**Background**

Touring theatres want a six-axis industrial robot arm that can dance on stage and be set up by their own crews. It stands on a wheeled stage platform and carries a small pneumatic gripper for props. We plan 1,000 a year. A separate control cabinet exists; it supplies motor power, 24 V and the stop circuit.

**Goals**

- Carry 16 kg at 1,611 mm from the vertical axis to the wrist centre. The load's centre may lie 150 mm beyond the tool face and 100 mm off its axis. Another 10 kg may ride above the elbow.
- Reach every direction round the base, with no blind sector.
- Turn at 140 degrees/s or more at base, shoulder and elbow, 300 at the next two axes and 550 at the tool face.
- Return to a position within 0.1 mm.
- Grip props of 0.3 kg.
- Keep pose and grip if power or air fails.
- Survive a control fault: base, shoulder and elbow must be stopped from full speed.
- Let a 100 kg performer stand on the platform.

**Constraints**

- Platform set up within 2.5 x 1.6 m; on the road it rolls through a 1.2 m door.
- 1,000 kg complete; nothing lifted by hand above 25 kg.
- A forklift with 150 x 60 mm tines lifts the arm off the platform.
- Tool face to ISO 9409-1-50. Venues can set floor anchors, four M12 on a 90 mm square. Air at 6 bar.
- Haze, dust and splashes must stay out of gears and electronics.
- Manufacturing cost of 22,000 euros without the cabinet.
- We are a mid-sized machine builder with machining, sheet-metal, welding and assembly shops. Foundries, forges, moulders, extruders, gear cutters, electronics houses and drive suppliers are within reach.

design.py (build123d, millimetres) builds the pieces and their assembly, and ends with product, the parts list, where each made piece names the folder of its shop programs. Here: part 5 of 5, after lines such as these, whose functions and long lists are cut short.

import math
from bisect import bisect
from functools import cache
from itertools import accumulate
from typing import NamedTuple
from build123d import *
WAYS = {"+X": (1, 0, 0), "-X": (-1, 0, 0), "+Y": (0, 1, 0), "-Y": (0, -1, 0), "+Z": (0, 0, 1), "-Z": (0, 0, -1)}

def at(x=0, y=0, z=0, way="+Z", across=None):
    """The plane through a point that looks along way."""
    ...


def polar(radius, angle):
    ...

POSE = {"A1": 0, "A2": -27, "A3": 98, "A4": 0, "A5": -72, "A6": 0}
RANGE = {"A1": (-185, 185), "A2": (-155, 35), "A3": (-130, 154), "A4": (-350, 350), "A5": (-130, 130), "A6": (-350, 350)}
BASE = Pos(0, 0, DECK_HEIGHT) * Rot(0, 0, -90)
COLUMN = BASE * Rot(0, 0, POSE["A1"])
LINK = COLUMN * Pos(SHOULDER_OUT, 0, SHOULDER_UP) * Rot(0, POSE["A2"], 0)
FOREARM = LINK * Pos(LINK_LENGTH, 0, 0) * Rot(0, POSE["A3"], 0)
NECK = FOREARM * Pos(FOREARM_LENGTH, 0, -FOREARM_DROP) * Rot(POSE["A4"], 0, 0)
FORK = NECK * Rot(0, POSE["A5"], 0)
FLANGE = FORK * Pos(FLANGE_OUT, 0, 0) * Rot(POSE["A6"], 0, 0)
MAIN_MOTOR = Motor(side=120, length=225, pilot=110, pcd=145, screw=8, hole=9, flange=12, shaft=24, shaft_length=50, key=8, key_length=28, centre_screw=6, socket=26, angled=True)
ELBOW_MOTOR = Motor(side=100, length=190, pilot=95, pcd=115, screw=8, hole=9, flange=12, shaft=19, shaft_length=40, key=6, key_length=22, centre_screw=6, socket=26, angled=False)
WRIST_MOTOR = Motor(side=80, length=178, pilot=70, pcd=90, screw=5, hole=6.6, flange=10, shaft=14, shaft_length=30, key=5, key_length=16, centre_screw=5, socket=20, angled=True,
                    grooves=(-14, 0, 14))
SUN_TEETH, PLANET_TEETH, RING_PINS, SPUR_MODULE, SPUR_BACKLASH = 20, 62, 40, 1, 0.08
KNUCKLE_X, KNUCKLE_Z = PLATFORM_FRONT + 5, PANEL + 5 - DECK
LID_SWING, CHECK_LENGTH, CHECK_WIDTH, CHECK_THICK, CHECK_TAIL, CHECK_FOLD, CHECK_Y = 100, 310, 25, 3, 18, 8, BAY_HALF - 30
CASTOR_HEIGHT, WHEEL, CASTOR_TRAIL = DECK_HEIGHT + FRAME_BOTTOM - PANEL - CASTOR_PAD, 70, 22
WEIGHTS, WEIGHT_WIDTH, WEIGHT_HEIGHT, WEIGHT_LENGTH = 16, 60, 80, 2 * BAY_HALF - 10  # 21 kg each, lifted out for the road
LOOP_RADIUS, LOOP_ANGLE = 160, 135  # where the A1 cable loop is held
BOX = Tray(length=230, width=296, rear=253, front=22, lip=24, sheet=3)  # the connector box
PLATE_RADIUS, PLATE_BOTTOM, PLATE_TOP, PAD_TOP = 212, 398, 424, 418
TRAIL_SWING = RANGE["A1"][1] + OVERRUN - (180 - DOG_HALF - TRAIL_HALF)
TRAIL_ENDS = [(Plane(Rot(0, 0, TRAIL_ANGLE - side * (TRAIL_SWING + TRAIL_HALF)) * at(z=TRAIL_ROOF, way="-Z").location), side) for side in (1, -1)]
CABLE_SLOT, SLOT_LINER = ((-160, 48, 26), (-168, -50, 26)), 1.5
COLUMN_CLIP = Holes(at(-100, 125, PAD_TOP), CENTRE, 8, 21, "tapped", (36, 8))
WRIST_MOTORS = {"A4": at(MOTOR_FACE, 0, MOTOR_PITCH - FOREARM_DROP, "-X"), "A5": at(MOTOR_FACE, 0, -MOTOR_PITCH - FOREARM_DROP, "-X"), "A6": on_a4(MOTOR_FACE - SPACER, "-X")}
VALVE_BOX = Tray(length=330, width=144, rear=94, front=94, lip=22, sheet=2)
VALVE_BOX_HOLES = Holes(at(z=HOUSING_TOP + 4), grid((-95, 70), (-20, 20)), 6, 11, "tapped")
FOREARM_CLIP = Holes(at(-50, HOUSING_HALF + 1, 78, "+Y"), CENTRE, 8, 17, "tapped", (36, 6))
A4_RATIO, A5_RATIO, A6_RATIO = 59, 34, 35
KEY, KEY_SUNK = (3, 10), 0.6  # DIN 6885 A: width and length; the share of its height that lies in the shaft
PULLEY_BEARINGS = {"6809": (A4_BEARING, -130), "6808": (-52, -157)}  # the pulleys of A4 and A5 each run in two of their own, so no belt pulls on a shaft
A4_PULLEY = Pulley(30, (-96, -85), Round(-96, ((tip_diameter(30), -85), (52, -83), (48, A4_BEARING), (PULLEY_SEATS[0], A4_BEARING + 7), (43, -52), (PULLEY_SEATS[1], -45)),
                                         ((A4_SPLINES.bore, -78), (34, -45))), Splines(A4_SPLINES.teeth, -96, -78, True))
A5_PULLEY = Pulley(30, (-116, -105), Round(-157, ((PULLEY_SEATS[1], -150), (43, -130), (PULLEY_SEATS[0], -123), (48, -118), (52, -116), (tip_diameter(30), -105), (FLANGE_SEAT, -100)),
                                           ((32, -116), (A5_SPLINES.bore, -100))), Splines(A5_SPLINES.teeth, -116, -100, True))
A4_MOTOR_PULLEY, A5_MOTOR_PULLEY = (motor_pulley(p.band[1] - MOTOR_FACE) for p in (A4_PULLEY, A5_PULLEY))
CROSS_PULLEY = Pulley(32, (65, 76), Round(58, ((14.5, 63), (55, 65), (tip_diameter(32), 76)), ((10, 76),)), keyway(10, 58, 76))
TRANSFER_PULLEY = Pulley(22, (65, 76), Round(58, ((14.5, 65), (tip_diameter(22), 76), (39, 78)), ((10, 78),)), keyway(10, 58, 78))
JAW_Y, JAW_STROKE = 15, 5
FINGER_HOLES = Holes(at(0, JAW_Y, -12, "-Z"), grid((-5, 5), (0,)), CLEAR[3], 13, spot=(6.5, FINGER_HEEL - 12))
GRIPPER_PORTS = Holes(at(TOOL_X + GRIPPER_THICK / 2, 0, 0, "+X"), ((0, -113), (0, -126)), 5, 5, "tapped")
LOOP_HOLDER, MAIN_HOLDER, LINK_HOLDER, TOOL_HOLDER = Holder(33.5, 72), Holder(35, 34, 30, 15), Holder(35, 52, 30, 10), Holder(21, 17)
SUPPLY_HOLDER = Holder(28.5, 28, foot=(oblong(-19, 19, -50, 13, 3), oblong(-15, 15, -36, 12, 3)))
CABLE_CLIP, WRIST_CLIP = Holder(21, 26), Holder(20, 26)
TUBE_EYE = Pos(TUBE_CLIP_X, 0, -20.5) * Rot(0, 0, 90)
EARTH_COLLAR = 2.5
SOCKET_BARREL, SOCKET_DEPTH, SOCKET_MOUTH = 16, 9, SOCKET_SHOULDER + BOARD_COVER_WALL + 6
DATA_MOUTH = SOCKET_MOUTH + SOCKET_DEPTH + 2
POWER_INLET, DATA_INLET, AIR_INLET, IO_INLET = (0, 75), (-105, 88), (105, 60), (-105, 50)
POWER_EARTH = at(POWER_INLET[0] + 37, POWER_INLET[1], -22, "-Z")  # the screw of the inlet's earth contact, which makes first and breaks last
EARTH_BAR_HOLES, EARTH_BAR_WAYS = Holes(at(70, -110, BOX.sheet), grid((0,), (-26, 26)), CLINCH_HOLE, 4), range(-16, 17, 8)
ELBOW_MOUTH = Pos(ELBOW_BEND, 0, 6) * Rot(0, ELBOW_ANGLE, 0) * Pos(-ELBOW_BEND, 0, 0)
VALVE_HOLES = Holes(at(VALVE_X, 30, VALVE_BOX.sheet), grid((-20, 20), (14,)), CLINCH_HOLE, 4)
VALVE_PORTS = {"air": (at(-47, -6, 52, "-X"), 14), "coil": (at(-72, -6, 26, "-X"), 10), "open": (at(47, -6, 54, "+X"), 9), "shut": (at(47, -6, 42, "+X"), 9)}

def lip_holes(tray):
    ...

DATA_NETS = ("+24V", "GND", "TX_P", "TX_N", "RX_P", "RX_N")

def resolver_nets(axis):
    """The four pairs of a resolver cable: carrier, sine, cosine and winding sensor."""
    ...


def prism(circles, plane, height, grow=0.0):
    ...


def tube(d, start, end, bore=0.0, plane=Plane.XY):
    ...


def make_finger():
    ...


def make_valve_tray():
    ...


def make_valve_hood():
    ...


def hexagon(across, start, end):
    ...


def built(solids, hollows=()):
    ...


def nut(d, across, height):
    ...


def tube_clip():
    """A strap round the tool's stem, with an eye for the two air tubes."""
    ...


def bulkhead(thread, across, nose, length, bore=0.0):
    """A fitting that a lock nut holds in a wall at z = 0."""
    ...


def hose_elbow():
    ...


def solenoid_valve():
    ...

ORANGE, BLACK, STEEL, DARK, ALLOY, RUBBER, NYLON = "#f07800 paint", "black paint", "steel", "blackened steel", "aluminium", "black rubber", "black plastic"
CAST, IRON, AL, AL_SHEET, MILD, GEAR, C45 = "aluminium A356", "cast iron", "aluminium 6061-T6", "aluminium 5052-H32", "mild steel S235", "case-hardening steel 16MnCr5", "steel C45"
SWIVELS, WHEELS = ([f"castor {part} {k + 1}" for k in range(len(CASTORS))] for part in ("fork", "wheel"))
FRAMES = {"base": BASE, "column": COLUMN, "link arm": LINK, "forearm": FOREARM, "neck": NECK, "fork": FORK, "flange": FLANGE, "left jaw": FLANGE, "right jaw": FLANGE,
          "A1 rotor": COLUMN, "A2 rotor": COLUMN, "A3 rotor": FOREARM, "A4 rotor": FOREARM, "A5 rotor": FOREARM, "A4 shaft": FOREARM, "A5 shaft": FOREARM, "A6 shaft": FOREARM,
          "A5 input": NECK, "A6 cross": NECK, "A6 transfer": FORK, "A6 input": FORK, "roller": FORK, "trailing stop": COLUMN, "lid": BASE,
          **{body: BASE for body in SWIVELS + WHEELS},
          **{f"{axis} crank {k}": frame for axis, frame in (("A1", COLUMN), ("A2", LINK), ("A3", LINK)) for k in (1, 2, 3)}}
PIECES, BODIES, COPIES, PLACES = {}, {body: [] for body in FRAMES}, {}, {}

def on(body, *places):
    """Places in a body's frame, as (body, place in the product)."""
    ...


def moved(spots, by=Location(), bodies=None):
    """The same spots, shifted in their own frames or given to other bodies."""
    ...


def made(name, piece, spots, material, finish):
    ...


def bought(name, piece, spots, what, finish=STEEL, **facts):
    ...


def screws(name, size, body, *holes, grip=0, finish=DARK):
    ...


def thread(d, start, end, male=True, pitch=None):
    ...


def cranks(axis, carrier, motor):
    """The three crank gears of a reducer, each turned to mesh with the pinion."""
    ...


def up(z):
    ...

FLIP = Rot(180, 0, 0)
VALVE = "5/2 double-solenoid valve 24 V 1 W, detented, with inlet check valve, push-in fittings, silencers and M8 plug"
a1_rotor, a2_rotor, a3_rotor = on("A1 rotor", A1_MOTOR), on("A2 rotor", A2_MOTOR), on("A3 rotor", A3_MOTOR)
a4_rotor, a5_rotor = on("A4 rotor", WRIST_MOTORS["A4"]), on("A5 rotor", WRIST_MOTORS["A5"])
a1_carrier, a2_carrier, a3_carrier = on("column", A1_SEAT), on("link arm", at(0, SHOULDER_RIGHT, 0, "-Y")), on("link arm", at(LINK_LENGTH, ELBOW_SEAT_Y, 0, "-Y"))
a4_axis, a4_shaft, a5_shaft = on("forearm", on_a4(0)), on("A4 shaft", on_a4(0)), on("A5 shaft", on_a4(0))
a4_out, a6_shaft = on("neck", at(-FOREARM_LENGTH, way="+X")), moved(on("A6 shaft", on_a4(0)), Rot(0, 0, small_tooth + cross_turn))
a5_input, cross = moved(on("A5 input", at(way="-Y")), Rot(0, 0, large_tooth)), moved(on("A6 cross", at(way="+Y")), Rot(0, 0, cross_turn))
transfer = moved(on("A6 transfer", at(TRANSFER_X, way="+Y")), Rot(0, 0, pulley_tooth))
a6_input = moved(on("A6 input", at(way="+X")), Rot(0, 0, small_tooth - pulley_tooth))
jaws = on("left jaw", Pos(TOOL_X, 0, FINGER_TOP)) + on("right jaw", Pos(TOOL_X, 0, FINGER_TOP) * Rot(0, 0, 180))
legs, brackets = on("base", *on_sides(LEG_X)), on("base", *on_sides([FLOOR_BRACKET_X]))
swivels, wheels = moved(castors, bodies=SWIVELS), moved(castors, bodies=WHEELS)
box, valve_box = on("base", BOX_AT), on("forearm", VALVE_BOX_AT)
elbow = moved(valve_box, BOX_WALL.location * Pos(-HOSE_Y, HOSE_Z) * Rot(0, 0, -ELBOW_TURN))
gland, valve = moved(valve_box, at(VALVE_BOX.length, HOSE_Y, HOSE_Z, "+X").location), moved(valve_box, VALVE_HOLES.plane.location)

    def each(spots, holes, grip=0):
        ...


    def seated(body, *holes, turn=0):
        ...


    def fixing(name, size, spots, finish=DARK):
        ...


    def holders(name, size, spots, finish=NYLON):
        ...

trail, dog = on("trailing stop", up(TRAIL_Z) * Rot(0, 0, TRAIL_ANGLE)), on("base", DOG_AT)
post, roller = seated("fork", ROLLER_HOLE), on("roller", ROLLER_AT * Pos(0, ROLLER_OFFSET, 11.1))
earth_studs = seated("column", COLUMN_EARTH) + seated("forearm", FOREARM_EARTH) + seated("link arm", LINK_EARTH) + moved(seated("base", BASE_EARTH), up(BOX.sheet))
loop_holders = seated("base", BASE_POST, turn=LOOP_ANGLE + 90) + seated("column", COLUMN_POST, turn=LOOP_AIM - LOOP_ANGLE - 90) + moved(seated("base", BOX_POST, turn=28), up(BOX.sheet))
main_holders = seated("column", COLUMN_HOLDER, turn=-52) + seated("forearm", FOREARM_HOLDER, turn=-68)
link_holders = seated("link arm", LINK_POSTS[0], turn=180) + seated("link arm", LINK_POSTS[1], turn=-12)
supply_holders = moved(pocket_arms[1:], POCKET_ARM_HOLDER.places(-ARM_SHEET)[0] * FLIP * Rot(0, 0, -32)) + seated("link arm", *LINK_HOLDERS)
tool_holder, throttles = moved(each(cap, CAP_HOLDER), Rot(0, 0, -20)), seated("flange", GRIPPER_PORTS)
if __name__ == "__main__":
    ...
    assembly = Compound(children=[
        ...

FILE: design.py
        *made("Finger", make_finger(), jaws, AL, ALLOY),  # Finger
        *fixing("Finger screw", "ISO4762 M3x16", each(jaws, FINGER_HOLES)),  # Finger screw

        *made("Valve tray", make_valve_tray(), valve_box, MILD, BLACK),  # Valve tray
        *made("Valve hood", make_valve_hood(), valve_box, MILD, BLACK),  # Valve hood
        *screws("Valve tray screw", "ISO4762 M6x10", "forearm", VALVE_BOX_HOLES, grip=VALVE_BOX.sheet),  # Valve tray screw
        *fixing("Valve hood screw", "ISO7380 M4x6", [spot for holes in lip_holes(VALVE_BOX) for spot in each(valve_box, holes, VALVE_BOX.sheet)], "zinc steel"),  # Valve hood screw
        *bought("Solenoid valve", solenoid_valve(), valve, VALVE, ALLOY, grams=320),  # Solenoid valve
        *fixing("Valve screw", "ISO4762 M4x10", each(valve_box, VALVE_HOLES, 6)),  # Valve screw
        *bought("Hose elbow", hose_elbow(), elbow, "swivel conduit elbow M32 for 28 mm conduit", NYLON, material="PA6", threads=thread(32, 0, -12, pitch=1.5)),  # Hose elbow
        *bought("Large lock nut", nut(32, 38, 4), moved(elbow, up(-VALVE_BOX.sheet) * FLIP), "lock nut M32x1.5", "nickel", threads=thread(32, 0, 4, False, 1.5)),  # Large lock nut
        *bought("Hose gland", bulkhead(25, 30, 27, 34, TOOL_HOLDER[0]), gland, "conduit gland M25 for 21 mm conduit", "nickel", grams=60, threads=thread(25, 0, -12, pitch=1.5)),  # Hose gland
        *bought("Earth stud", built([tube(5, -8, 12), tube(12, 0, EARTH_COLLAR), hexagon(8, EARTH_COLLAR + 1, EARTH_COLLAR + 5)]), earth_studs,
                "earth stud M5 with serrated lock washer and nut", "zinc steel", threads=thread(5, 0, -8)),  # Earth stud
        *bought("Slot liner", built([prism(CABLE_SLOT, at(), 27)], [prism(CABLE_SLOT, at(), 27, -SLOT_LINER)]), on("column", up(PLATE_BOTTOM - 0.5)),
                "self-adhesive edge guard strip, 27 wide", RUBBER, material="rubber EPDM"),  # Slot liner
        *holders("Loop holder", LOOP_HOLDER, loop_holders),  # Loop holder
        *holders("Main holder", MAIN_HOLDER, main_holders),  # Main holder
        *holders("Link holder", LINK_HOLDER, link_holders),  # Link holder
        *holders("Supply holder", SUPPLY_HOLDER, supply_holders, "light grey plastic"),  # Supply holder
        *holders("Column clip", CABLE_CLIP, seated("column", COLUMN_CLIP, turn=30)),  # Column clip
        *holders("Forearm clip", WRIST_CLIP, seated("forearm", FOREARM_CLIP)),  # Forearm clip
        *holders("Tool hose holder", TOOL_HOLDER, tool_holder),  # Tool hose holder
        *bought("Tube clip", tube_clip(), on("flange"), "pipe clip 28 mm with a swivel eye of 9 mm", NYLON, material="PA6"),  # Tube clip
    ])

    # ================================================================ joints and drives
    def way(frame, x=0, y=0, z=0):
        return tuple((frame * Pos(x, y, z)).position - frame.position)

    def hinge(name, parent, body, place, **more):
        return {"name": name, "type": "hinge", "on": parent, "moves": body, "at": tuple(place.position), "axis": way(place, z=1), **more}

    def axis(name, parent, body, along):
        return hinge(name, parent, body, FRAMES[body] * at(way=along).location, range=[end - POSE[name] for end in RANGE[name]])

    def spindle(parent, spots):
        return [hinge(body, parent, body, place) for body, place in spots]

    def couple(follows, drive, ratio, wheel, driver, **more):
        return {"follows": follows, "drive": drive, "ratio": ratio, "between": [wheel, driver], **more}

    joints = [axis("A1", "base", "column", "+Z"), axis("A2", "column", "link arm", "+Y"), axis("A3", "link arm", "forearm", "+Y"),
              axis("A4", "forearm", "neck", "+X"), axis("A5", "neck", "fork", "+Y"), axis("A6", "fork", "flange", "+X"),
              *[{"name": body, "type": "slide", "on": "flange", "moves": body, "at": tuple(place.position), "axis": way(place, y=1), "range": [-JAW_STROKE, 0]} for body, place in jaws],
              *spindle("column", a1_rotor + a2_rotor + cranks("A1", a1_carrier, a1_rotor)), *spindle("link arm", cranks("A2", a2_carrier, a2_rotor) + cranks("A3", a3_carrier, a3_rotor)),
              *spindle("forearm", a3_rotor + moved(a4_rotor + a5_rotor, FLIP) + a4_shaft), *spindle("neck", a5_shaft + a6_shaft + a5_input + cross), *spindle("fork", transfer + a6_input + roller),
              hinge("trailing stop", "column", *trail[0], range=[-TRAIL_SWING, TRAIL_SWING]),
              hinge("lid", "base", "lid", BASE * at(KNUCKLE_X, 0, KNUCKLE_Z, "+Y").location, range=[0, LID_SWING], after={"A1": 180}, holds_by="hand"),
              *spindle("base", swivels), *[hinge(body, fork, body, place * at(CASTOR_TRAIL, 0, WHEEL / 2 - CASTOR_HEIGHT, "+Y").location) for fork, (body, place) in zip(SWIVELS, wheels)]]
    followers = [{"joint": "trailing stop", "between": ["Trailing stop-1", "Stop dog-1"], "pushed": True}]
    stops = [{"joint": "trailing stop", "at": -side * TRAIL_SWING, "between": ["Trailing stop-1", copy]} for (_, side), copy in zip(TRAIL_ENDS, COPIES["Block buffer"])]
    stops += [{"joint": "lid", "at": 0, "between": ["Lid-1", "Side beam-1"]}]
    slings = [[copy, "base", "lid"] for copy in COPIES["Check strap"]]
    # The A5 motor also turns with A4, and the A6 motor with A4 and A5; the controller takes that out, and each couple names one drive
    couples = [couple("A4 shaft", "A4", -A4_RATIO, "A4 reducer input-1", "A4 reducer output-1", unit=True),
               couple("A4 rotor", "A4 shaft", A4_PULLEY.teeth / A4_MOTOR_PULLEY.teeth, "A4 motor pulley-1", "A4 pulley-1", belt="Forearm belt-1"),
               couple("A5 input", "A5", -A5_RATIO, "A5 reducer input-1", "A5 reducer case-1", unit=True), couple("A5 shaft", "A5 input", 1, "Large bevel-1", "Large bevel-2"),
               couple("A5 rotor", "A5 shaft", A5_PULLEY.teeth / A5_MOTOR_PULLEY.teeth, "A5 motor pulley-1", "A5 pulley-1", belt="Forearm belt-2"),
               couple("A6 input", "A6", -A6_RATIO, "A6 reducer input-1", "A6 reducer output-1", unit=True), couple("A6 transfer", "A6 input", -1, "Small bevel-3", "Small bevel-4"),
               couple("A6 cross", "A6 transfer", TRANSFER_PULLEY.teeth / CROSS_PULLEY.teeth, "Cross pulley-1", "Transfer pulley-1", belt="Wrist belt-1"),
               couple("A6 shaft", "A6 cross", 1, "Small bevel-1", "Small bevel-2")]
    for name, gears, output, sense in (("A1", COPIES["Main reducer crank"][:3], "Main reducer carrier-1", -1), ("A2", COPIES["Main reducer crank"][3:], "Main reducer carrier-2", 1),
                                       ("A3", COPIES["Elbow reducer crank"], "Elbow reducer case-1", -1)):
        couples += [couple(f"{name} crank {k + 1}", name, sense * RING_PINS, gear, output, unit=True) for k, gear in enumerate(gears)]
    # The A1 motor rides on its carrier (124:1); those of A2 and A3 stand on the case, and make one turn more (125:1).
    spur_ratio = PLANET_TEETH / SUN_TEETH
    couples += [couple("A1 rotor", "A1 crank 1", -spur_ratio, "A1 pinion-1", "Main reducer crank-1"),
                couple("A2 rotor", "A2 crank 1", spur_ratio + 1 / RING_PINS, "A2 pinion-1", "Main reducer crank-4", planet=True),
                couple("A3 rotor", "A3 crank 1", spur_ratio + 1 / RING_PINS, "A3 pinion-1", "Elbow reducer crank-1", planet=True)]

    def drive(name, motor, k, rated, peak, speed, **more):
        return {"joint": name, "by": [f"{motor} motor stator-{k}", f"{motor} motor rotor-{k}"], "rated": rated, "peak": peak, "speed": speed, "brake": True, **more}

    # Rated: the motor's torque x ratio x 0.85; peak: what the reducer bears in starts and stops.
    drives = [drive("A1", "Main", 1, 945, 2400, 156), drive("A2", "Main", 2, 950, 2400, 156), drive("A3", "Elbow", 1, 475, 1200, 156),
              drive("A4", "Wrist", 1, 110, 240, 330), drive("A5", "Wrist", 2, 65, 160, 330, **{"with": "A4"}), drive("A6", "Wrist", 3, 36, 74, 615, **{"with": "A4"}),
              *[{"joint": body, "by": ["Gripper body-1", copy], "rated": 42, "peak": 60, "speed": 50} for (body, _), copy in zip(jaws, COPIES["Gripper jaw"])]]

    # ================================================================ joins
    def pairs(kind, firsts, seconds):
        firsts, seconds = (COPIES.get(side, [side]) if isinstance(side, str) else side for side in (firsts, seconds))
        return [[a, seconds[k % len(seconds)], kind] for k, a in enumerate(firsts)]

    joins = [*pairs("weld", "Cross beam", "Side beam-1"), *pairs("weld", "Cross beam", "Side beam-2"), *pairs("weld", "End panel", ["Cross beam-1", "Cross beam-4"]),  # MAG
             *pairs("weld", COPIES["Side beam"] + COPIES["Cross beam"][1:3], "Deck"), *pairs("weld", "Side beam", "Floor sheet"), *pairs("weld", "Castor pad", "Floor sheet"),
             *pairs("weld", "Side pad", "Side beam"), *pairs("weld", "Side beam", "Tail sheet"), *pairs("weld", "Side beam", "End panel-1"),
             *pairs("rests", "Stage weight", "Floor sheet"), *pairs("weld", "Weight handle", "Stage weight"), *pairs("weld", "Bay rib", "Side beam-1"), *pairs("weld", "Bay rib", "Side beam-2"), *pairs("weld", ["Bay rib-2"], "Tail sheet"),
             *pairs("weld", "Leg strut", "Leg"), *pairs("weld", "Foot block", "Leg"), *pairs("weld", "Lid handle", "Lid"), *pairs("weld", "Hinge flap", "Lid"),
             *pairs("weld", "Hinge leaf", "End panel-2"), *pairs("weld", "Fork pocket", "Pocket arm"), *pairs("weld", "Seam strap", "Left drum"),
             *pairs("weld", "Leg", "Leg flange"), *pairs("weld", "Leg strut", "Leg flange"), *pairs("weld", "Lid rib", "Lid"),
             *pairs("weld", "Strap lug", COPIES["Side beam"] + 2 * COPIES["Lid"]),
             *pairs("weld", "Bracket plate", "Bracket sole"), *pairs("weld", "Bracket gusset", "Bracket sole"), *pairs("weld", "Bracket gusset", "Bracket plate"),
             *pairs("press", "Base pin", "Deck"), *pairs("press", "Tool pin", "Tool flange"), *pairs("press", "Motor plate pin", "Forearm"),
             *pairs("press", "Base diamond pin", "Deck"), *pairs("press", "Plate diamond pin", "Forearm"),
             *pairs("press", COPIES["Clinch nut"][:10], "Connector tray"), *pairs("press", COPIES["Clinch nut"][10:], "Valve tray"),
             *pairs("press", "Carrier pin", COPIES["Main reducer carrier"] + COPIES["Elbow reducer carrier"]),
             *pairs("press", "Main lip seal", "Rotating column"), *pairs("press", "Elbow lip seal", "Forearm"), *pairs("press", "Flange lip seal", "Nose cap"),
             *pairs("press", "A5 lip seal", "Bearing sleeve"), *pairs("press", "A6 lip seal", "A5 shaft"), *pairs("press", "Cross lip seal", ["Trunnion-1", "Transfer sleeve-1"]),
             *pairs("press", "Case pin", ["Base frame-1", "Rotating column-1", "Main reducer case-1"]), *pairs("press", "Dog pin", ["Main reducer case-1"]),
             *pairs("press", "Pulley flange", "A5 pulley"),
             *[join for size in PULLEY_BEARINGS for join in pairs("press", f"Bearing {size} inner", ["A4 pulley-1", "A5 pulley-1"])],
             *pairs("press", "Wrist pin", ["Forearm-1", *2 * ["Wrist drum-1"], "Wrist neck-1"]), *pairs("press", "Flange pin", "Tool flange"),
             *pairs("press", "Bearing 6004 inner", "A5 shaft"), *pairs("press", "Bearing 6800 inner", "A6 shaft"), *pairs("press", "Bearing 6812 inner", "Trunnion"),
             *pairs("press", "Bearing 6000 inner", "Cross shaft"), *pairs("solder", "Resolver socket", "Resolver board"), *pairs("solder", "Data socket", "Resolver board"),
             # Bevels, outer rings and the A4 shaft lie against shoulders, and a retaining compound keeps them from fretting
             *pairs("glue", "Large bevel", ["A5 shaft-1", "A5 reducer input-1"]), *pairs("glue", "Small bevel", ["A6 shaft-1", *COPIES["Cross shaft"], "A6 reducer input-1"]),
             *pairs("glue", "Bearing 6809 outer-2", "Motor spacer"), *pairs("glue", "Bearing 6800 outer", "Large bevel-1"), *pairs("glue", "Bearing 6004 outer", "Bearing sleeve"),
             *pairs("glue", "Bearing 6812 outer", "Wrist fork"), *pairs("glue", "Bearing 6000 outer", ["Trunnion-1", "Transfer sleeve-1"]),
             *pairs("glue", "A4 shaft", "A4 reducer input"), *pairs("glue", "Slot liner", "Rotating column"), *pairs("glue", "Hood seal", "Connector hood"),
             *pairs("clamp", 2 * COPIES["Drum band"], ["Left drum-1", "Right drum-1"]), *pairs("clamp", "Tube clip", "Tool stem")]

    # ================================================================ order of assembly
    # Screws and nuts are set with thread locker, the wrist's flanges and sleeves with sealant, and the splines with paste.
    # The main gears get oil through their plugs, and the wrist's gears fluid grease; a sixth of each room stays air
    def names(*items):
        return [copy for item in items for copy in (COPIES.get(item, [item]) if isinstance(item, str) else item)]

    def first(*items):
        return {"put": names(*items)}

    def put(frame, side, travel, *items):
        return {"put": names(*items), "from": way(frame, *WAYS[side]), "travel": travel}

    def led(frame, moves, *items):
        return {"put": names(*items), "path": [way(frame, *move) for move in moves]}

    def fasten(*items, travel=30):
        """Each copy comes along its own axis; those that come the same way share a step."""
        steps = {}
        for copy in names(*items):
            steps.setdefault(tuple(round(v, 6) + 0 for v in way(PLACES[copy], z=1)), []).append(copy)
        return [{"put": copies, "from": side, "travel": travel} for side, copies in steps.items()]

    def slipped_in(name, travel):
        """A ring of screws behind a wider piece: each half comes from its side, and then along the A4 axis."""
        return [led(NECK, [(travel, 0, 0), (0, 0, side * 90)], [copy for copy in COPIES[name] if side * (NECK.inverse() * PLACES[copy]).position.Z > 0]) for side in (1, -1)]

    def group(name, *steps):
        return {"group": name, "steps": list(steps)}

    def rings(size, k=1):
        return f"Bearing {size} inner-{k}", f"Bearing {size} outer-{k}"

    def servo(kind, k):
        return [f"{kind} motor {part}-{k}" for part in ("stator", "rotor", "brake", "resolver")]

    def some(name, start, end):
        return COPIES[name][start:end]

    def cartridge(name, housing, k, *more):
        return group(name, first(f"Cross shaft-{k}"), put(FORK, "-Y", 30, rings(6000, k)), put(FORK, "-Y", 30, f"Bevel shim-{k + 1}"), *fasten(f"Key-{2 + 2 * k}"), put(FORK, "-Y", 30, f"Small bevel-{k + 1}"),
                     group(f"sealed {name}", first(housing), put(FORK, "-Y", 30, f"Cross lip seal-{k}")), put(FORK, "+Y", 60, f"@sealed {name}"),
                     put(FORK, "+Y", 40, rings(6000, k + 2)), *fasten(f"Key-{3 + 2 * k}"), *more)

    # The check straps go in after welding and painting, with the lid held open
    lid_open = {"aside": dict.fromkeys(BODIES["lid"], way(BASE, z=400))}
    strap_ways = [[out, (0, inward, 0), (0, 0, 150)] for out in ((-12, 0, 0), (0, 0, -12)) for inward in (40, -40)]
    strap_steps = [put(BASE, "+Z", 150, "Check strap") | lid_open,
                   *[led(BASE, moves, f"Strap {part}-{k}") | lid_open for k, moves in enumerate(strap_ways, 1) for part in ("washer", "screw")]]
    platform_steps = [
        first("Side beam-1"), put(BASE, "+Y", 50, "Cross beam", "Bay rib"), put(BASE, "+Y", 50, "Side beam-2"), *fasten("End panel"), put(BASE, "+Z", 80, some("Strap lug", 0, 2)),
        put(BASE, "+Z", 50, "Deck"), put(BASE, "+Z", 50, "Tail sheet"), put(BASE, "-Z", 30, "Floor sheet"), put(BASE, "-Z", 30, "Castor pad"), *fasten("Side pad"),
        *[step for k in range(1, WEIGHTS + 1) for step in (group(f"weight {k}", first(f"Stage weight-{k}"), put(BASE, "+Z", 30, f"Weight handle-{k}")), put(BASE, "+Z", 220, f"@weight {k}"))],
        group("lid", first("Lid"), *fasten(some("Strap lug", 2, 4)), put(BASE, "-Z", 30, "Lid rib"), put(BASE, "+Z", 30, "Lid handle")), put(BASE, "+Z", 60, "@lid"),
        *[put(BASE, "+X", 50, f"Hinge leaf-{k}", f"Hinge flap-{k}") for k in (1, 2)], *strap_steps,
        *[put(BASE, "-Z", 20, *parts) for parts in zip(COPIES["Castor plate"], COPIES["Castor fork"], COPIES["Castor wheel"])], *fasten("Castor screw", travel=110)]
    leg_steps = [step for k, (_, place) in enumerate(legs, 1) for step in (
        group(f"outrigger {k}", first(f"Leg-{k}"), put(place, "+X", 70, f"Foot block-{k}"), put(place, "+Z", 30, f"Leg strut-{k}"), put(place, "-X", 30, f"Leg flange-{k}"),
              group(f"foot {k}", first(f"Levelling foot-{k}"), put(place, "+Z", 70, f"Foot nut-{k}")), put(place, "-Z", 60, f"@foot {k}")), put(place, "+X", 60, f"@outrigger {k}"))]
    bracket_steps = [step for k, (_, place) in enumerate(brackets, 1) for step in (
        group(f"floor bracket {k}", first(f"Bracket sole-{k}"), put(place, "+Z", 30, f"Bracket plate-{k}"), put(place, "+X", 150, f"Bracket gusset-{k}")), put(place, "+X", 60, f"@floor bracket {k}"))]
    shaft_steps = [
        first("A5 shaft"), put(NECK, "+X", 20, "A6 lip seal"), put(NECK, "+X", 60, rings(6004, 1)), put(NECK, "+X", 60, rings(6004, 2)), put(NECK, "+X", 30, "Large bevel shim-1"), *fasten("Key-2"),
        group("drive bevel", first("Large bevel-1"), put(NECK, "-X", 40, rings(6800)), put(NECK, "-X", 40, "Bearing shim")), put(NECK, "+X", 40, "@drive bevel"),
        group("inner shaft", first("A6 shaft"), {"put": names("Steady bush"), "in_place": "wound"}), put(NECK, "-X", 800, "@inner shaft"),
        put(NECK, "+X", 30, "Bevel shim-1"), led(a6_shaft[0][1], [(KEY_SUNK * KEY[0] + 0.1, 0, 0), (0, 0, 30)], "Key-3"), put(NECK, "+X", 30, "Small bevel-1"),
        group("sealed sleeve", first("Bearing sleeve"), put(NECK, "+X", 50, "A5 lip seal")), put(NECK, "-X", 800, "@sealed sleeve")]
    wrist_steps = [
        first("Wrist housing"), put(NECK, "-X", 70, "A4 reducer case", "A4 reducer output", "A4 reducer input"), *fasten("A4 case screw", travel=65),
        group("wrist drum", first("Wrist drum"), *fasten("Wrist pin-2", "Wrist pin-3")), put(NECK, "+X", 70, "@wrist drum"), *fasten("A4 output screw", travel=120),
        group("shafts", *shaft_steps), put(NECK, "+X", 700, "@shafts"), put(NECK, "+X", 140, "Wrist neck"),
        *slipped_in("Neck screw", 42), *fasten("Neck plug", travel=12),
        group("fork", first("Wrist fork"), *fasten("Wrist buffer", travel=60)), put(NECK, "+X", 160, "@fork"),
        cartridge("cross drive", "Trunnion", 1, put(FORK, "-Y", 60, rings(6812))), put(FORK, "+Y", 80, "@cross drive"),
        cartridge("transfer drive", "Transfer sleeve", 2), put(FORK, "+Y", 80, "@transfer drive"), *fasten("Trunnion screw", "Sleeve screw", "Wrist pin-4", travel=60),
        group("A5 gear", first("A5 reducer case", "A5 reducer carrier", "A5 reducer input"), put(FORK, "+Y", 40, "Large bevel shim-2"),
              led(a5_input[0][1], [(KEY_SUNK * KEY[0] + 0.1, 0, 0), (0, 0, -30)], "Key-8"), put(FORK, "+Y", 40, "Large bevel-2")),
        put(FORK, "-Y", 70, "@A5 gear"), *fasten("A5 carrier screw", travel=60), *fasten("A5 case screw"), put(FORK, "-Y", 20, "A5 cap"), *fasten("Cap screw"),
        group("A6 gear", first("A6 reducer case", "A6 reducer output", "A6 reducer input"),
              put(FORK, "-X", 30, "Bevel shim-4"), *fasten("Key-9"), put(FORK, "-X", 30, "Small bevel-4")),
        put(FORK, "+X", 40, "@A6 gear"), put(FORK, "+X", 40, "Nose cap"), put(FORK, "+X", 20, "Flange lip seal"), *fasten("Nose screw", travel=45),
        group("flange", first("Tool flange"), *fasten("Flange pin", "Tool pin")), put(FORK, "+X", 20, "@flange"), *fasten("Flange screw"),
        *[put(FORK, "+Y", 40, piece) for piece in ("Cross pulley", "Wrist belt", "Transfer pulley", "Pulley washer", "Pulley screw", ["Roller post-1", "Roller-1"], "Roller screw",
                                                  "Cover gasket", "Belt cover", "Cover screw")],
        group("outer shaft", first("A4 shaft"), *fasten("Key-1")), put(NECK, "-X", 600, "@outer shaft")]
    forearm_steps = [
        first("Forearm"), group("A4 drive", first("A4 pulley"), put(FOREARM, "+X", 40, rings(6809)), put(FOREARM, "+X", 40, rings(6808))), put(FOREARM, "-X", 100, "@A4 drive"),
        *fasten("Bearing washer", "Wrist pin-1", travel=70), *fasten("Bearing screw", travel=80), put(FOREARM, "-X", 90, "Forearm belt-1"), *fasten("Motor plate pin", "Plate diamond pin"),
        group("motor plate", first("Motor plate"), put(FOREARM, "+X", 20, "Nut bar"),
              group("A5 drive", first("A5 pulley"), put(FOREARM, "-X", 40, rings(6809, 2)), put(FOREARM, "-X", 40, "Motor spacer"), put(FOREARM, "-X", 20, rings(6808, 2))),
              put(FOREARM, "-X", 60, "@A5 drive"), put(FOREARM, "+X", 30, "Forearm belt-2"), put(FOREARM, "+X", 20, "Pulley flange")),
        put(FOREARM, "-X", 50, "@motor plate"), *fasten("Motor plate screw"),
        *[step for k, name in ((1, "A4"), (2, "A5")) for step in (
            group(f"{name} motor", first(servo("Wrist", k)), put(FOREARM, "+X", 40, f"{name} motor pulley"), *fasten(f"{name} pulley screw", travel=50)), put(FOREARM, "-X", 90, f"@{name} motor"))],
        group("A6 motor", first(servo("Wrist", 3)), put(FOREARM, "+X", 40, "Coupling"), *fasten("Coupling screw", travel=10)), put(FOREARM, "-X", 220, "@A6 motor"),
        *fasten("Wrist motor washer", travel=200), *fasten("Wrist motor screw", "A6 motor screw", travel=200), *fasten("Belt hatch"), *fasten("Hatch screw"),
        group("wrist", *wrist_steps), put(FOREARM, "+X", 600, "@wrist"), *slipped_in("Wrist screw", 38), *fasten("Gauge plate"), *fasten("Gauge plate screw"),
        put(FOREARM, "-Y", 70, "Elbow lip seal"), group("A3 gear", first("Elbow reducer case", "Elbow reducer carrier", "Elbow reducer crank"), *fasten("Carrier pin-3"), put(FOREARM, "+Y", 30, "Elbow O-ring")),
        put(FOREARM, "-Y", 60, "@A3 gear"), *fasten("A3 case screw", travel=50)]
    order = [
        group("platform", *platform_steps), first("@platform"), *leg_steps, *bracket_steps, *fasten("Bracket washer"), *fasten("Leg bolt", "Bracket bolt"),
        *fasten("Base pin", "Base diamond pin"), put(BASE, "+Z", 50, "Base frame"), *fasten("Base plug", travel=60),
        *fasten("Anchor washer"), *fasten("Anchor bolt", travel=60), *fasten("Loop holder-1", some("Oil plug", 0, 2)),
        group("connector box", first("Connector tray"), *fasten(some("Clinch nut", 0, 10), travel=10), *fasten("Motor inlet", "Data inlet", "Signal inlet", "Air inlet", "Earth bar"),
              *fasten("Inlet screw", "Small lock nut", "Lock nut-1", "Board spacer", "Earth bar screw"), group("board", first("Resolver board"), *fasten("Resolver socket", "Data socket")),
              put(BASE, "+X", 30, "@board"), *fasten("Board screw"), *fasten("Board gasket", travel=50), *fasten("Board cover", travel=50), *fasten("Board cover screw", "Socket nut")),
        put(BASE, "-X", 100, "@connector box"), *fasten("Connector tray screw", "Loop holder-3", "Earth stud-4", travel=BOX.rear + 15),
        *fasten("Case pin-1"),
        group("A1 gear", first("Main reducer case-1", "Main reducer carrier-1", some("Main reducer crank", 0, 3)), *fasten("Carrier pin-1", "Case pin-3", "Dog pin"), put(BASE, "-Z", 30, "Main O-ring-1")), put(BASE, "+Z", 50, "@A1 gear"),
        *fasten("Stop dog", travel=40), *fasten("A1 case screw", travel=60),
        group("column", first("Rotating column"), put(COLUMN, "+Z", 50, "Main lip seal-1"), put(COLUMN, "+Y", 50, "Main lip seal-2"), put(COLUMN, "-Z", 40, "Slot liner", "Carrier O-ring-1"),
              *fasten("Vent screw", travel=12), put(COLUMN, "-Z", 50, "Trailing stop", "Block buffer"), *fasten("Buffer screw", travel=55), *fasten("Loop holder-2", "Rest screw", "Buffer", travel=12)),
        put(BASE, "+Z", 120, "@column"), *fasten(some("Carrier washer", 0, 12), travel=60), *fasten("A1 carrier screw", travel=110),
        group("A1 motor", first(servo("Main", 1)), put(COLUMN, "-Z", 60, "A1 pinion"), *fasten("Sealing washer-1"), *fasten("A1 pinion screw", travel=120)), put(COLUMN, "+Z", 350, "@A1 motor"),
        *fasten("Case pin-2"),
        group("A2 gear", first("Main reducer case-2", "Main reducer carrier-2", some("Main reducer crank", 3, 6)), *fasten("Carrier pin-2"), put(COLUMN, "+Y", 30, "Main O-ring-2")), put(COLUMN, "-Y", 90, "@A2 gear"),
        *fasten("A2 case screw", travel=60), *fasten(some("Oil plug", 2, 4), "Gauge cartridge-1", "Long gauge cartridge-1", travel=70),
        group("A2 motor", first(servo("Main", 2)), put(COLUMN, "-Y", 60, "A2 pinion"), *fasten("Sealing washer-2"), *fasten("A2 pinion screw", travel=60)), put(COLUMN, "+Y", 110, "@A2 motor"),
        *fasten("Main motor screw", travel=240), group("link", first("Link arm"), put(LINK, "+Y", 20, some("Carrier O-ring", 1, 3)), *fasten("Long gauge cartridge-2", travel=150)),
        put(LINK, "-Y", 60, "@link"), *fasten(some("Carrier washer", 12, 24), travel=140), *fasten("A2 carrier screw", travel=180),
        group("forearm", *forearm_steps, *fasten("Elbow buffer", some("Oil plug", 4, 7), "Grease screw", "Blanking screw", "Cheek screw", travel=12), *fasten(some("Gauge cartridge", 1, 3))),
        put(LINK, "+Y", 60, "@forearm"),
        *fasten("Elbow washer", travel=80), *fasten("A3 carrier screw", travel=100),
        group("A3 motor", first(servo("Elbow", 1)), put(FOREARM, "-Y", 60, "A3 pinion"), *fasten("Sealing washer-3"), *fasten("A3 pinion screw", travel=110)), put(FOREARM, "+Y", 150, "@A3 motor"),
        *fasten("Elbow motor screw", travel=210),
        *fasten("Main holder", "Link holder", some("Supply holder", 1, 3), "Column clip", "Forearm clip", "Tool hose holder", some("Earth stud", 0, 3), travel=15),
        group("valve box", first("Valve tray"), *fasten(some("Clinch nut", 10, 16), travel=10), *fasten("Solenoid valve", "Hose elbow", "Hose gland"),
              *fasten("Valve screw", "Large lock nut", "Lock nut-2")), put(FOREARM, "+Z", 30, "@valve box"),
        *fasten("Valve tray screw"), *fasten("Tool stem"), *fasten("Stem screw"), put(FLANGE, "+X", 90, "Tube clip"), *fasten("Stem key"),
        group("hand", first("Tool bracket"), put(FLANGE, "-Z", 50, "Gripper body", "Gripper jaw"), *fasten("Gripper screw", "Bracket screw", "Throttle"), put(FLANGE, "-Z", 20, "Finger"),
              *fasten("Finger screw", travel=70)), put(FLANGE, "+X", 60, "@hand"), *fasten("Stem cap"), *fasten("Stem cap screw"),
        group("drum half", first("Left drum"), put(BASE, "-X", 20, "Seam strap")), put(BASE, "+Y", 260, "@drum half"), put(BASE, "-Y", 260, "Right drum"), *fasten("Drum screw", "Seam screw", travel=15),
        {"put": names("Drum band"), "in_place": "wound"},
        *[step for k in (1, 2) for step in (group(f"pocket {k}", first(f"Pocket arm-{k}"), put(COLUMN, "-Z", 30, f"Fork pocket-{k}")), put(COLUMN, "+Y" if k == 1 else "-Y", 60, f"@pocket {k}"))],
        *fasten("Pocket screw", "Pocket arm screw", "Supply holder-1"),
        group("hood", first("Connector hood"), put(BASE, "-Z", 20, "Hood seal")), led(BASE, [(0, 0, 3), (-300, 0, 0)], "@hood"), put(FOREARM, "+Z", 110, "Valve hood"), *fasten("Connector hood screw", "Valve hood screw", travel=12)]

    # ================================================================ wiring
    # The cabinet is left out. Its six drive channels (600 V link; 6, 6, 3 and 3 x 1.7 A, three times that at peak) and its 24 V brake outputs (1 A each at most)
    # come in at the motor inlet, and one screened cable takes each to its motor. The stop circuit in the cabinet cuts both, and the brakes close.
    # 24 V 0.5 A and the RS-422 link come in at the data inlet for the resolver board, whose J1 to J6 read each motor's resolver and winding sensor.
    # A 24 V 0.05 A output at the signal inlet shuts the gripper and another opens it; the valve stays where it is without them, and 6 bar at the air inlet work the gripper through it.
    # The cabinet fuses each of these. Every motor has its earth core. The inlet's leading earth contact feeds the earth bar, and that a stud on base, column, link arm and forearm.
    # The screens of the motor cables are clamped to the inlet's screen plate, and those of the resolver cables end in the metal shells of their plugs.
    def spot(frame, x=0, y=0, z=0):
        return tuple((frame * Pos(x, y, z)).position)

    def end(copy, mouth, by, **more):
        place = PLACES[copy] * mouth.location
        return {"on": copy, "by": by, "at": spot(place), "out": way(place, z=1), "row": way(place, x=1), **more}

    def inlet(copy, mouth, by):
        return {**end(copy, mouth, by), "on": "Connector tray-1", "drawn": copy}

    def lug(copy, x, y):
        return {"on": copy, "by": "ring M5", "at": spot(PLACES[copy], z=EARTH_COLLAR), "out": way(PLACES[copy], x, y), "row": way(PLACES[copy], z=1)}

    def clamp(copy, size, **more):
        head = PLACES[copy] * size.head
        return {"by": copy, "at": spot(head), "along": way(head, x=1), **more}

    def covered(cover, *via):
        return {"via": list(via), "cover": cover}

    def round_a1(*stations):
        return [spot(BASE, *polar(LOOP_RADIUS, angle), z) for angle, z in stations]

    servos = {"A1": ("Main motor stator-1", MAIN_MOTOR, 6), "A2": ("Main motor stator-2", MAIN_MOTOR, 6), "A3": ("Elbow motor stator-1", ELBOW_MOTOR, 3),
              **{name: (copy, WRIST_MOTOR, 1.7) for name, copy in zip(WRIST_MOTORS, COPIES["Wrist motor stator"])}}
    inlet_back = at(z=-12, way="-Z")
    ends = {"motors": inlet("Motor inlet-1", at(*POWER_INLET, -14, "-Z"), "heavy-duty 40"), "signal": inlet("Signal inlet-1", inlet_back, "M12 4"), "air": end("Air inlet-1", inlet_back, "fitting"),
            "coil": end("Solenoid valve-1", VALVE_PORTS["coil"][0], "M8 4"), "valve": end("Solenoid valve-1", VALVE_PORTS["air"][0], "fitting"),
            "column earth": lug("Earth stud-1", -1, 0), "arm earth": lug("Earth stud-2", 0.6, 0.8), "link earth": lug("Earth stud-3", 1, 0), "base earth": lug("Earth stud-4", -1, 0),
            "earth bar": end("Earth bar-1", at(5, -4, 8, "+X"), "ferrule", pitch=EARTH_BAR_WAYS.step)}
    cables = [{"kind": "PU hose 8x5", "d": 8, "from": "air", "to": "valve"},
              {"kind": "4x0.25 robot cable", "d": 4.8, "from": "signal", "to": "coil", "cores": [["GRIP", "4", "4", "black", 0.05], ["RELEASE", "2", "2", "white", 0.05], ["GRIP_0V", "3", "3", "blue", 0.05]]}]
    for k, (name, (copy, size, amps)) in enumerate(servos.items()):
        plug, kind, across = {MAIN_MOTOR: ("M23", "6x1.5", 10), ELBOW_MOTOR: ("M23", "6x0.75", 8.1), WRIST_MOTOR: ("M17", "6x0.5", 7.2)}[size]
        ends |= {f"{name} power": end(copy, size.mouth(0), f"{plug} 6", keyed="label"), f"{name} resolver": end(copy, size.mouth(1), f"{plug} 8", keyed="label"),
                 f"{name} board": end(f"Resolver socket-{k + 1}", at(z=SOCKET_MOUTH), "M12 8", keyed="label")}
        power = (("U", "black", amps), ("V", "brown", amps), ("PE", "green-yellow", 0), ("BRAKE", "red", 1), ("BRAKE_0V", "blue", 1), ("W", "grey", amps))
        colours = ("white", "brown", "green", "yellow", "grey", "pink", "blue", "red")  # DIN 47100
        cables += [{"kind": f"{kind} screened robot cable 600 V", "d": across, "from": "motors", "to": f"{name} power",
                    "cores": [[net if net == "PE" else f"{name}_{net}", str(6 * k + pin), str(pin), colour, load] for pin, (net, colour, load) in enumerate(power, 1)]},
                   {"kind": "8x0.14 screened robot cable, twisted pairs", "d": 5.4, "from": f"{name} board", "to": f"{name} resolver",
                    "cores": [[net, str(pin), str(pin), colour, 0.04] for pin, (net, colour) in enumerate(zip(resolver_nets(name), colours), 1)]}]
    holds = {"box": clamp("Loop holder-3", LOOP_HOLDER), "base": clamp("Loop holder-1", LOOP_HOLDER), "plate": clamp("Loop holder-2", LOOP_HOLDER),
             "column clip": clamp("Column clip-1", CABLE_CLIP), "column": clamp("Main holder-1", MAIN_HOLDER), "shoulder": clamp("Link holder-1", LINK_HOLDER),
             "elbow": clamp("Link holder-2", LINK_HOLDER), "forearm": clamp("Main holder-2", MAIN_HOLDER), "forearm clip": clamp("Forearm clip-1", WRIST_CLIP),
             "supply 1": clamp("Supply holder-1", SUPPLY_HOLDER, after="Supply holder-1"), "supply 2": clamp("Supply holder-2", SUPPLY_HOLDER), "supply 3": clamp("Supply holder-3", SUPPLY_HOLDER),
             "hose elbow": {"by": "Hose elbow-1", "at": spot(elbow[0][1] * ELBOW_MOUTH, z=8), "along": way(elbow[0][1] * ELBOW_MOUTH, z=1)}}

    def motor_leads(hold, axis, power, resolver, *points):
        return [[hold, power, *points, f"{axis} power"], [hold, resolver, *points, f"{axis} resolver"]]

    runs = [covered("ties", "motors", 202, "box"), ["earth bar", 110, "base earth"], ["earth bar", 200, "box"], ["signal", 250, "box"], ["air", 240, "box"],
            *[[f"{axis} board", length, "box"] for axis, length in zip(servos, (175, 165, 160, 160, 170, 180))],
            covered("sleeve", "box", 172, "base"),
            covered("sleeve", "base", 1030, *round_a1((100, 104), (55, 104), (10, 106), (-18, 140), (-30, 217), (-18, 295), (10, 328), (55, 330), (100, 330)), "plate"),
            covered("braid", "plate", 240, spot(COLUMN, -158, 55, 390), "column clip"), ["column clip", 112, "column earth"],
            *motor_leads("column clip", "A1", 195, 165), *motor_leads("column clip", "A2", 470, 445, spot(COLUMN, 60, 130, 470), spot(COLUMN, 200, 90, 540)),
            covered("braid", "plate", 308, spot(COLUMN, -160, 20, 365), spot(COLUMN, -160, -40, 415), "column"),
            covered("conduit 26", "column", 670, spot(COLUMN, -50, -245, 485), spot(COLUMN, 55, -305, 560), spot(LINK, -95, -278, 0), spot(LINK, 0, -205, 0), "shoulder"),
            covered("sleeve", "shoulder", 485, spot(LINK, 335, -148, 8), "elbow"), ["shoulder", 120, "link earth"],
            covered("conduit 26", "elbow", 770, *(spot(FOREARM, *point) for point in ((10, -235, 15), (45, -295, 110), (140, -295, 180), (220, -215, 175), (220, -115, 115))), "forearm"),
            *motor_leads("forearm", "A3", 260, 270, spot(FOREARM, 180, 125, 25)), ["forearm", 110, spot(FOREARM, 155, 45, 62), "arm earth"],
            covered("braid", "forearm", 290, spot(FOREARM, 115, 80, 56), "forearm clip"),
            *motor_leads("forearm clip", "A4", 165, 170), *motor_leads("forearm clip", "A5", 280, 315), *motor_leads("forearm clip", "A6", 215, 235),
            covered("braid", "plate", 435, spot(COLUMN, -158, 45, 372), spot(COLUMN, -170, -5, 428), spot(COLUMN, -182, -140, 462), "supply 1"),
            covered("conduit 21", "supply 1", 690, spot(COLUMN, 0, -325, 475), spot(COLUMN, 150, -330, 580), spot(LINK, 30, -305, 10), "supply 2"), covered("conduit 21", "supply 2", 281, "supply 3"),
            covered("conduit 21", "supply 3", 810, spot(LINK, 660, -280, 24), spot(LINK, 830, -245, 45), spot(LINK, 920, -165, 100), "hose elbow"),
            *[["hose elbow", length, spot(elbow[0][1], 12, 0, 34), spot(elbow[0][1], z=-10), name] for name, length in (("coil", 165), ("valve", 215))]]
    throttle_mouth = at(16, 0, 9, "+X")
    harnesses = [
        {"name": "Cable set", "after": "Stem cap screw-1", "ends": ends, "holds": holds, "runs": runs, "cables": cables,
         "wires": [["PE", f"earth bar.{pin}", f"{link} earth.1", "4 mm2 green-yellow flex"] for pin, link in enumerate(("base", "column", "link", "arm"), 1)]},
        {"name": "Earth lead", "after": "Stem cap screw-1", "runs": [["inlet", 110, "bar"]], "wires": [["PE", "inlet.1", "bar.1", "4 mm2 green-yellow flex"]],
         "ends": {"inlet": end("Motor inlet-1", POWER_EARTH, "ferrule"), "bar": end("Earth bar-1", at(-5, EARTH_BAR_WAYS[-1], 8, "-X"), "ferrule")}},
        {"name": "Data lead", "after": "Stem cap screw-1", "ends": {"inlet": inlet("Data inlet-1", inlet_back, "M23 12"), "board": end("Data socket-1", at(z=DATA_MOUTH), "M12 8", keyed="male")},
         "runs": [["inlet", 290, "board"]],
         "cables": [{"kind": "6x0.25 screened cable, twisted pairs", "d": 5.6, "from": "inlet", "to": "board",
                     "cores": [[net, str(pin), str(pin), colour, 0.5 if pin < 3 else 0.03] for pin, (net, colour) in enumerate(zip(DATA_NETS, colours), 1)]}]},
        {"name": "Tool hose", "after": "Stem cap screw-1",
         "ends": {**{f"valve {port}": end("Solenoid valve-1", VALVE_PORTS[port][0], "fitting") for port in ("open", "shut")},
                  **{port: end(copy, throttle_mouth, "fitting") for port, copy in zip(("open", "shut"), COPIES["Throttle"])}},
         "holds": {"gland": {"by": "Hose gland-1", "at": spot(gland[0][1], z=20), "along": way(gland[0][1], z=1)}, "cap": clamp("Tool hose holder-1", TOOL_HOLDER),
                   "stem": {"by": "Tube clip-1", "at": spot(FLANGE * TUBE_EYE), "along": way(FLANGE * TUBE_EYE, x=1)}},
         "runs": [*[[f"valve {port}", 135, "gland"] for port in ("open", "shut")],
                  covered("conduit 15", "gland", 1180, spot(FOREARM, 290, 80, 150), spot(FOREARM, 390, 120, 60), spot(FOREARM, 450, 110, -70), spot(FOREARM, 500, 30, -200),
                          spot(FOREARM, 570, -90, -200), spot(FORK, -50, -115, 25), "cap"),
                  ["cap", 320, spot(FLANGE, 10, -135, 10), spot(FLANGE, 60, -80, -5), "stem"],
                  *[["stem", length, spot(FLANGE, 85, 45, -35), spot(FLANGE, 120, 58, z + 30), port] for port, length, (_, z) in zip(("open", "shut"), (175, 202), GRIPPER_PORTS.points)]],
         "cables": [{"kind": "white PU hose 4x2.5", "d": 4, "from": f"valve {port}", "to": port} for port in ("open", "shut")]}]

    product = {
        "name": "Six-axis industrial robot, 16 kg, on a stage platform", "yearly": 1000, "pieces": PIECES, "bodies": BODIES, "joins": joins, "joints": joints, "couples": couples,
        "followers": followers, "stops": stops, "slings": slings, "drives": drives, "tools": [{"on": "Tool flange-1", "at": tuple(FLANGE.position), "payload_kg": 16}], "order": order, "harnesses": harnesses,
        "stands": False, "mounted": COPIES["Bracket sole"],
        "show": [{"move": {"A2": -35, "A3": -20, "A5": 55}, "seconds": 1.2}, {"move": {"A1": 50, "A4": 60, "A6": -90}, "seconds": 1.2},
                 {"move": {"A2": -10, "A3": -15, "A4": 0, "A5": 25, "A6": 0}, "seconds": 1}, {"move": {"left jaw": -JAW_STROKE, "right jaw": -JAW_STROKE}, "seconds": 0.4},
                 {"move": {"A1": -40, "A2": -55, "A3": -25, "A5": 20}, "seconds": 1.4}, {"move": {"A1": 0, "A2": 0, "A3": 0, "A5": 0}, "seconds": 1.2},
                 {"move": {"left jaw": 0, "right jaw": 0}, "seconds": 0.4}],
        "spec": {"grams": 890000, "mates": [["Tool flange-1", "PCD 50"], *[[copy, "holes 90"] for copy in COPIES["Bracket sole"]]]},
    }
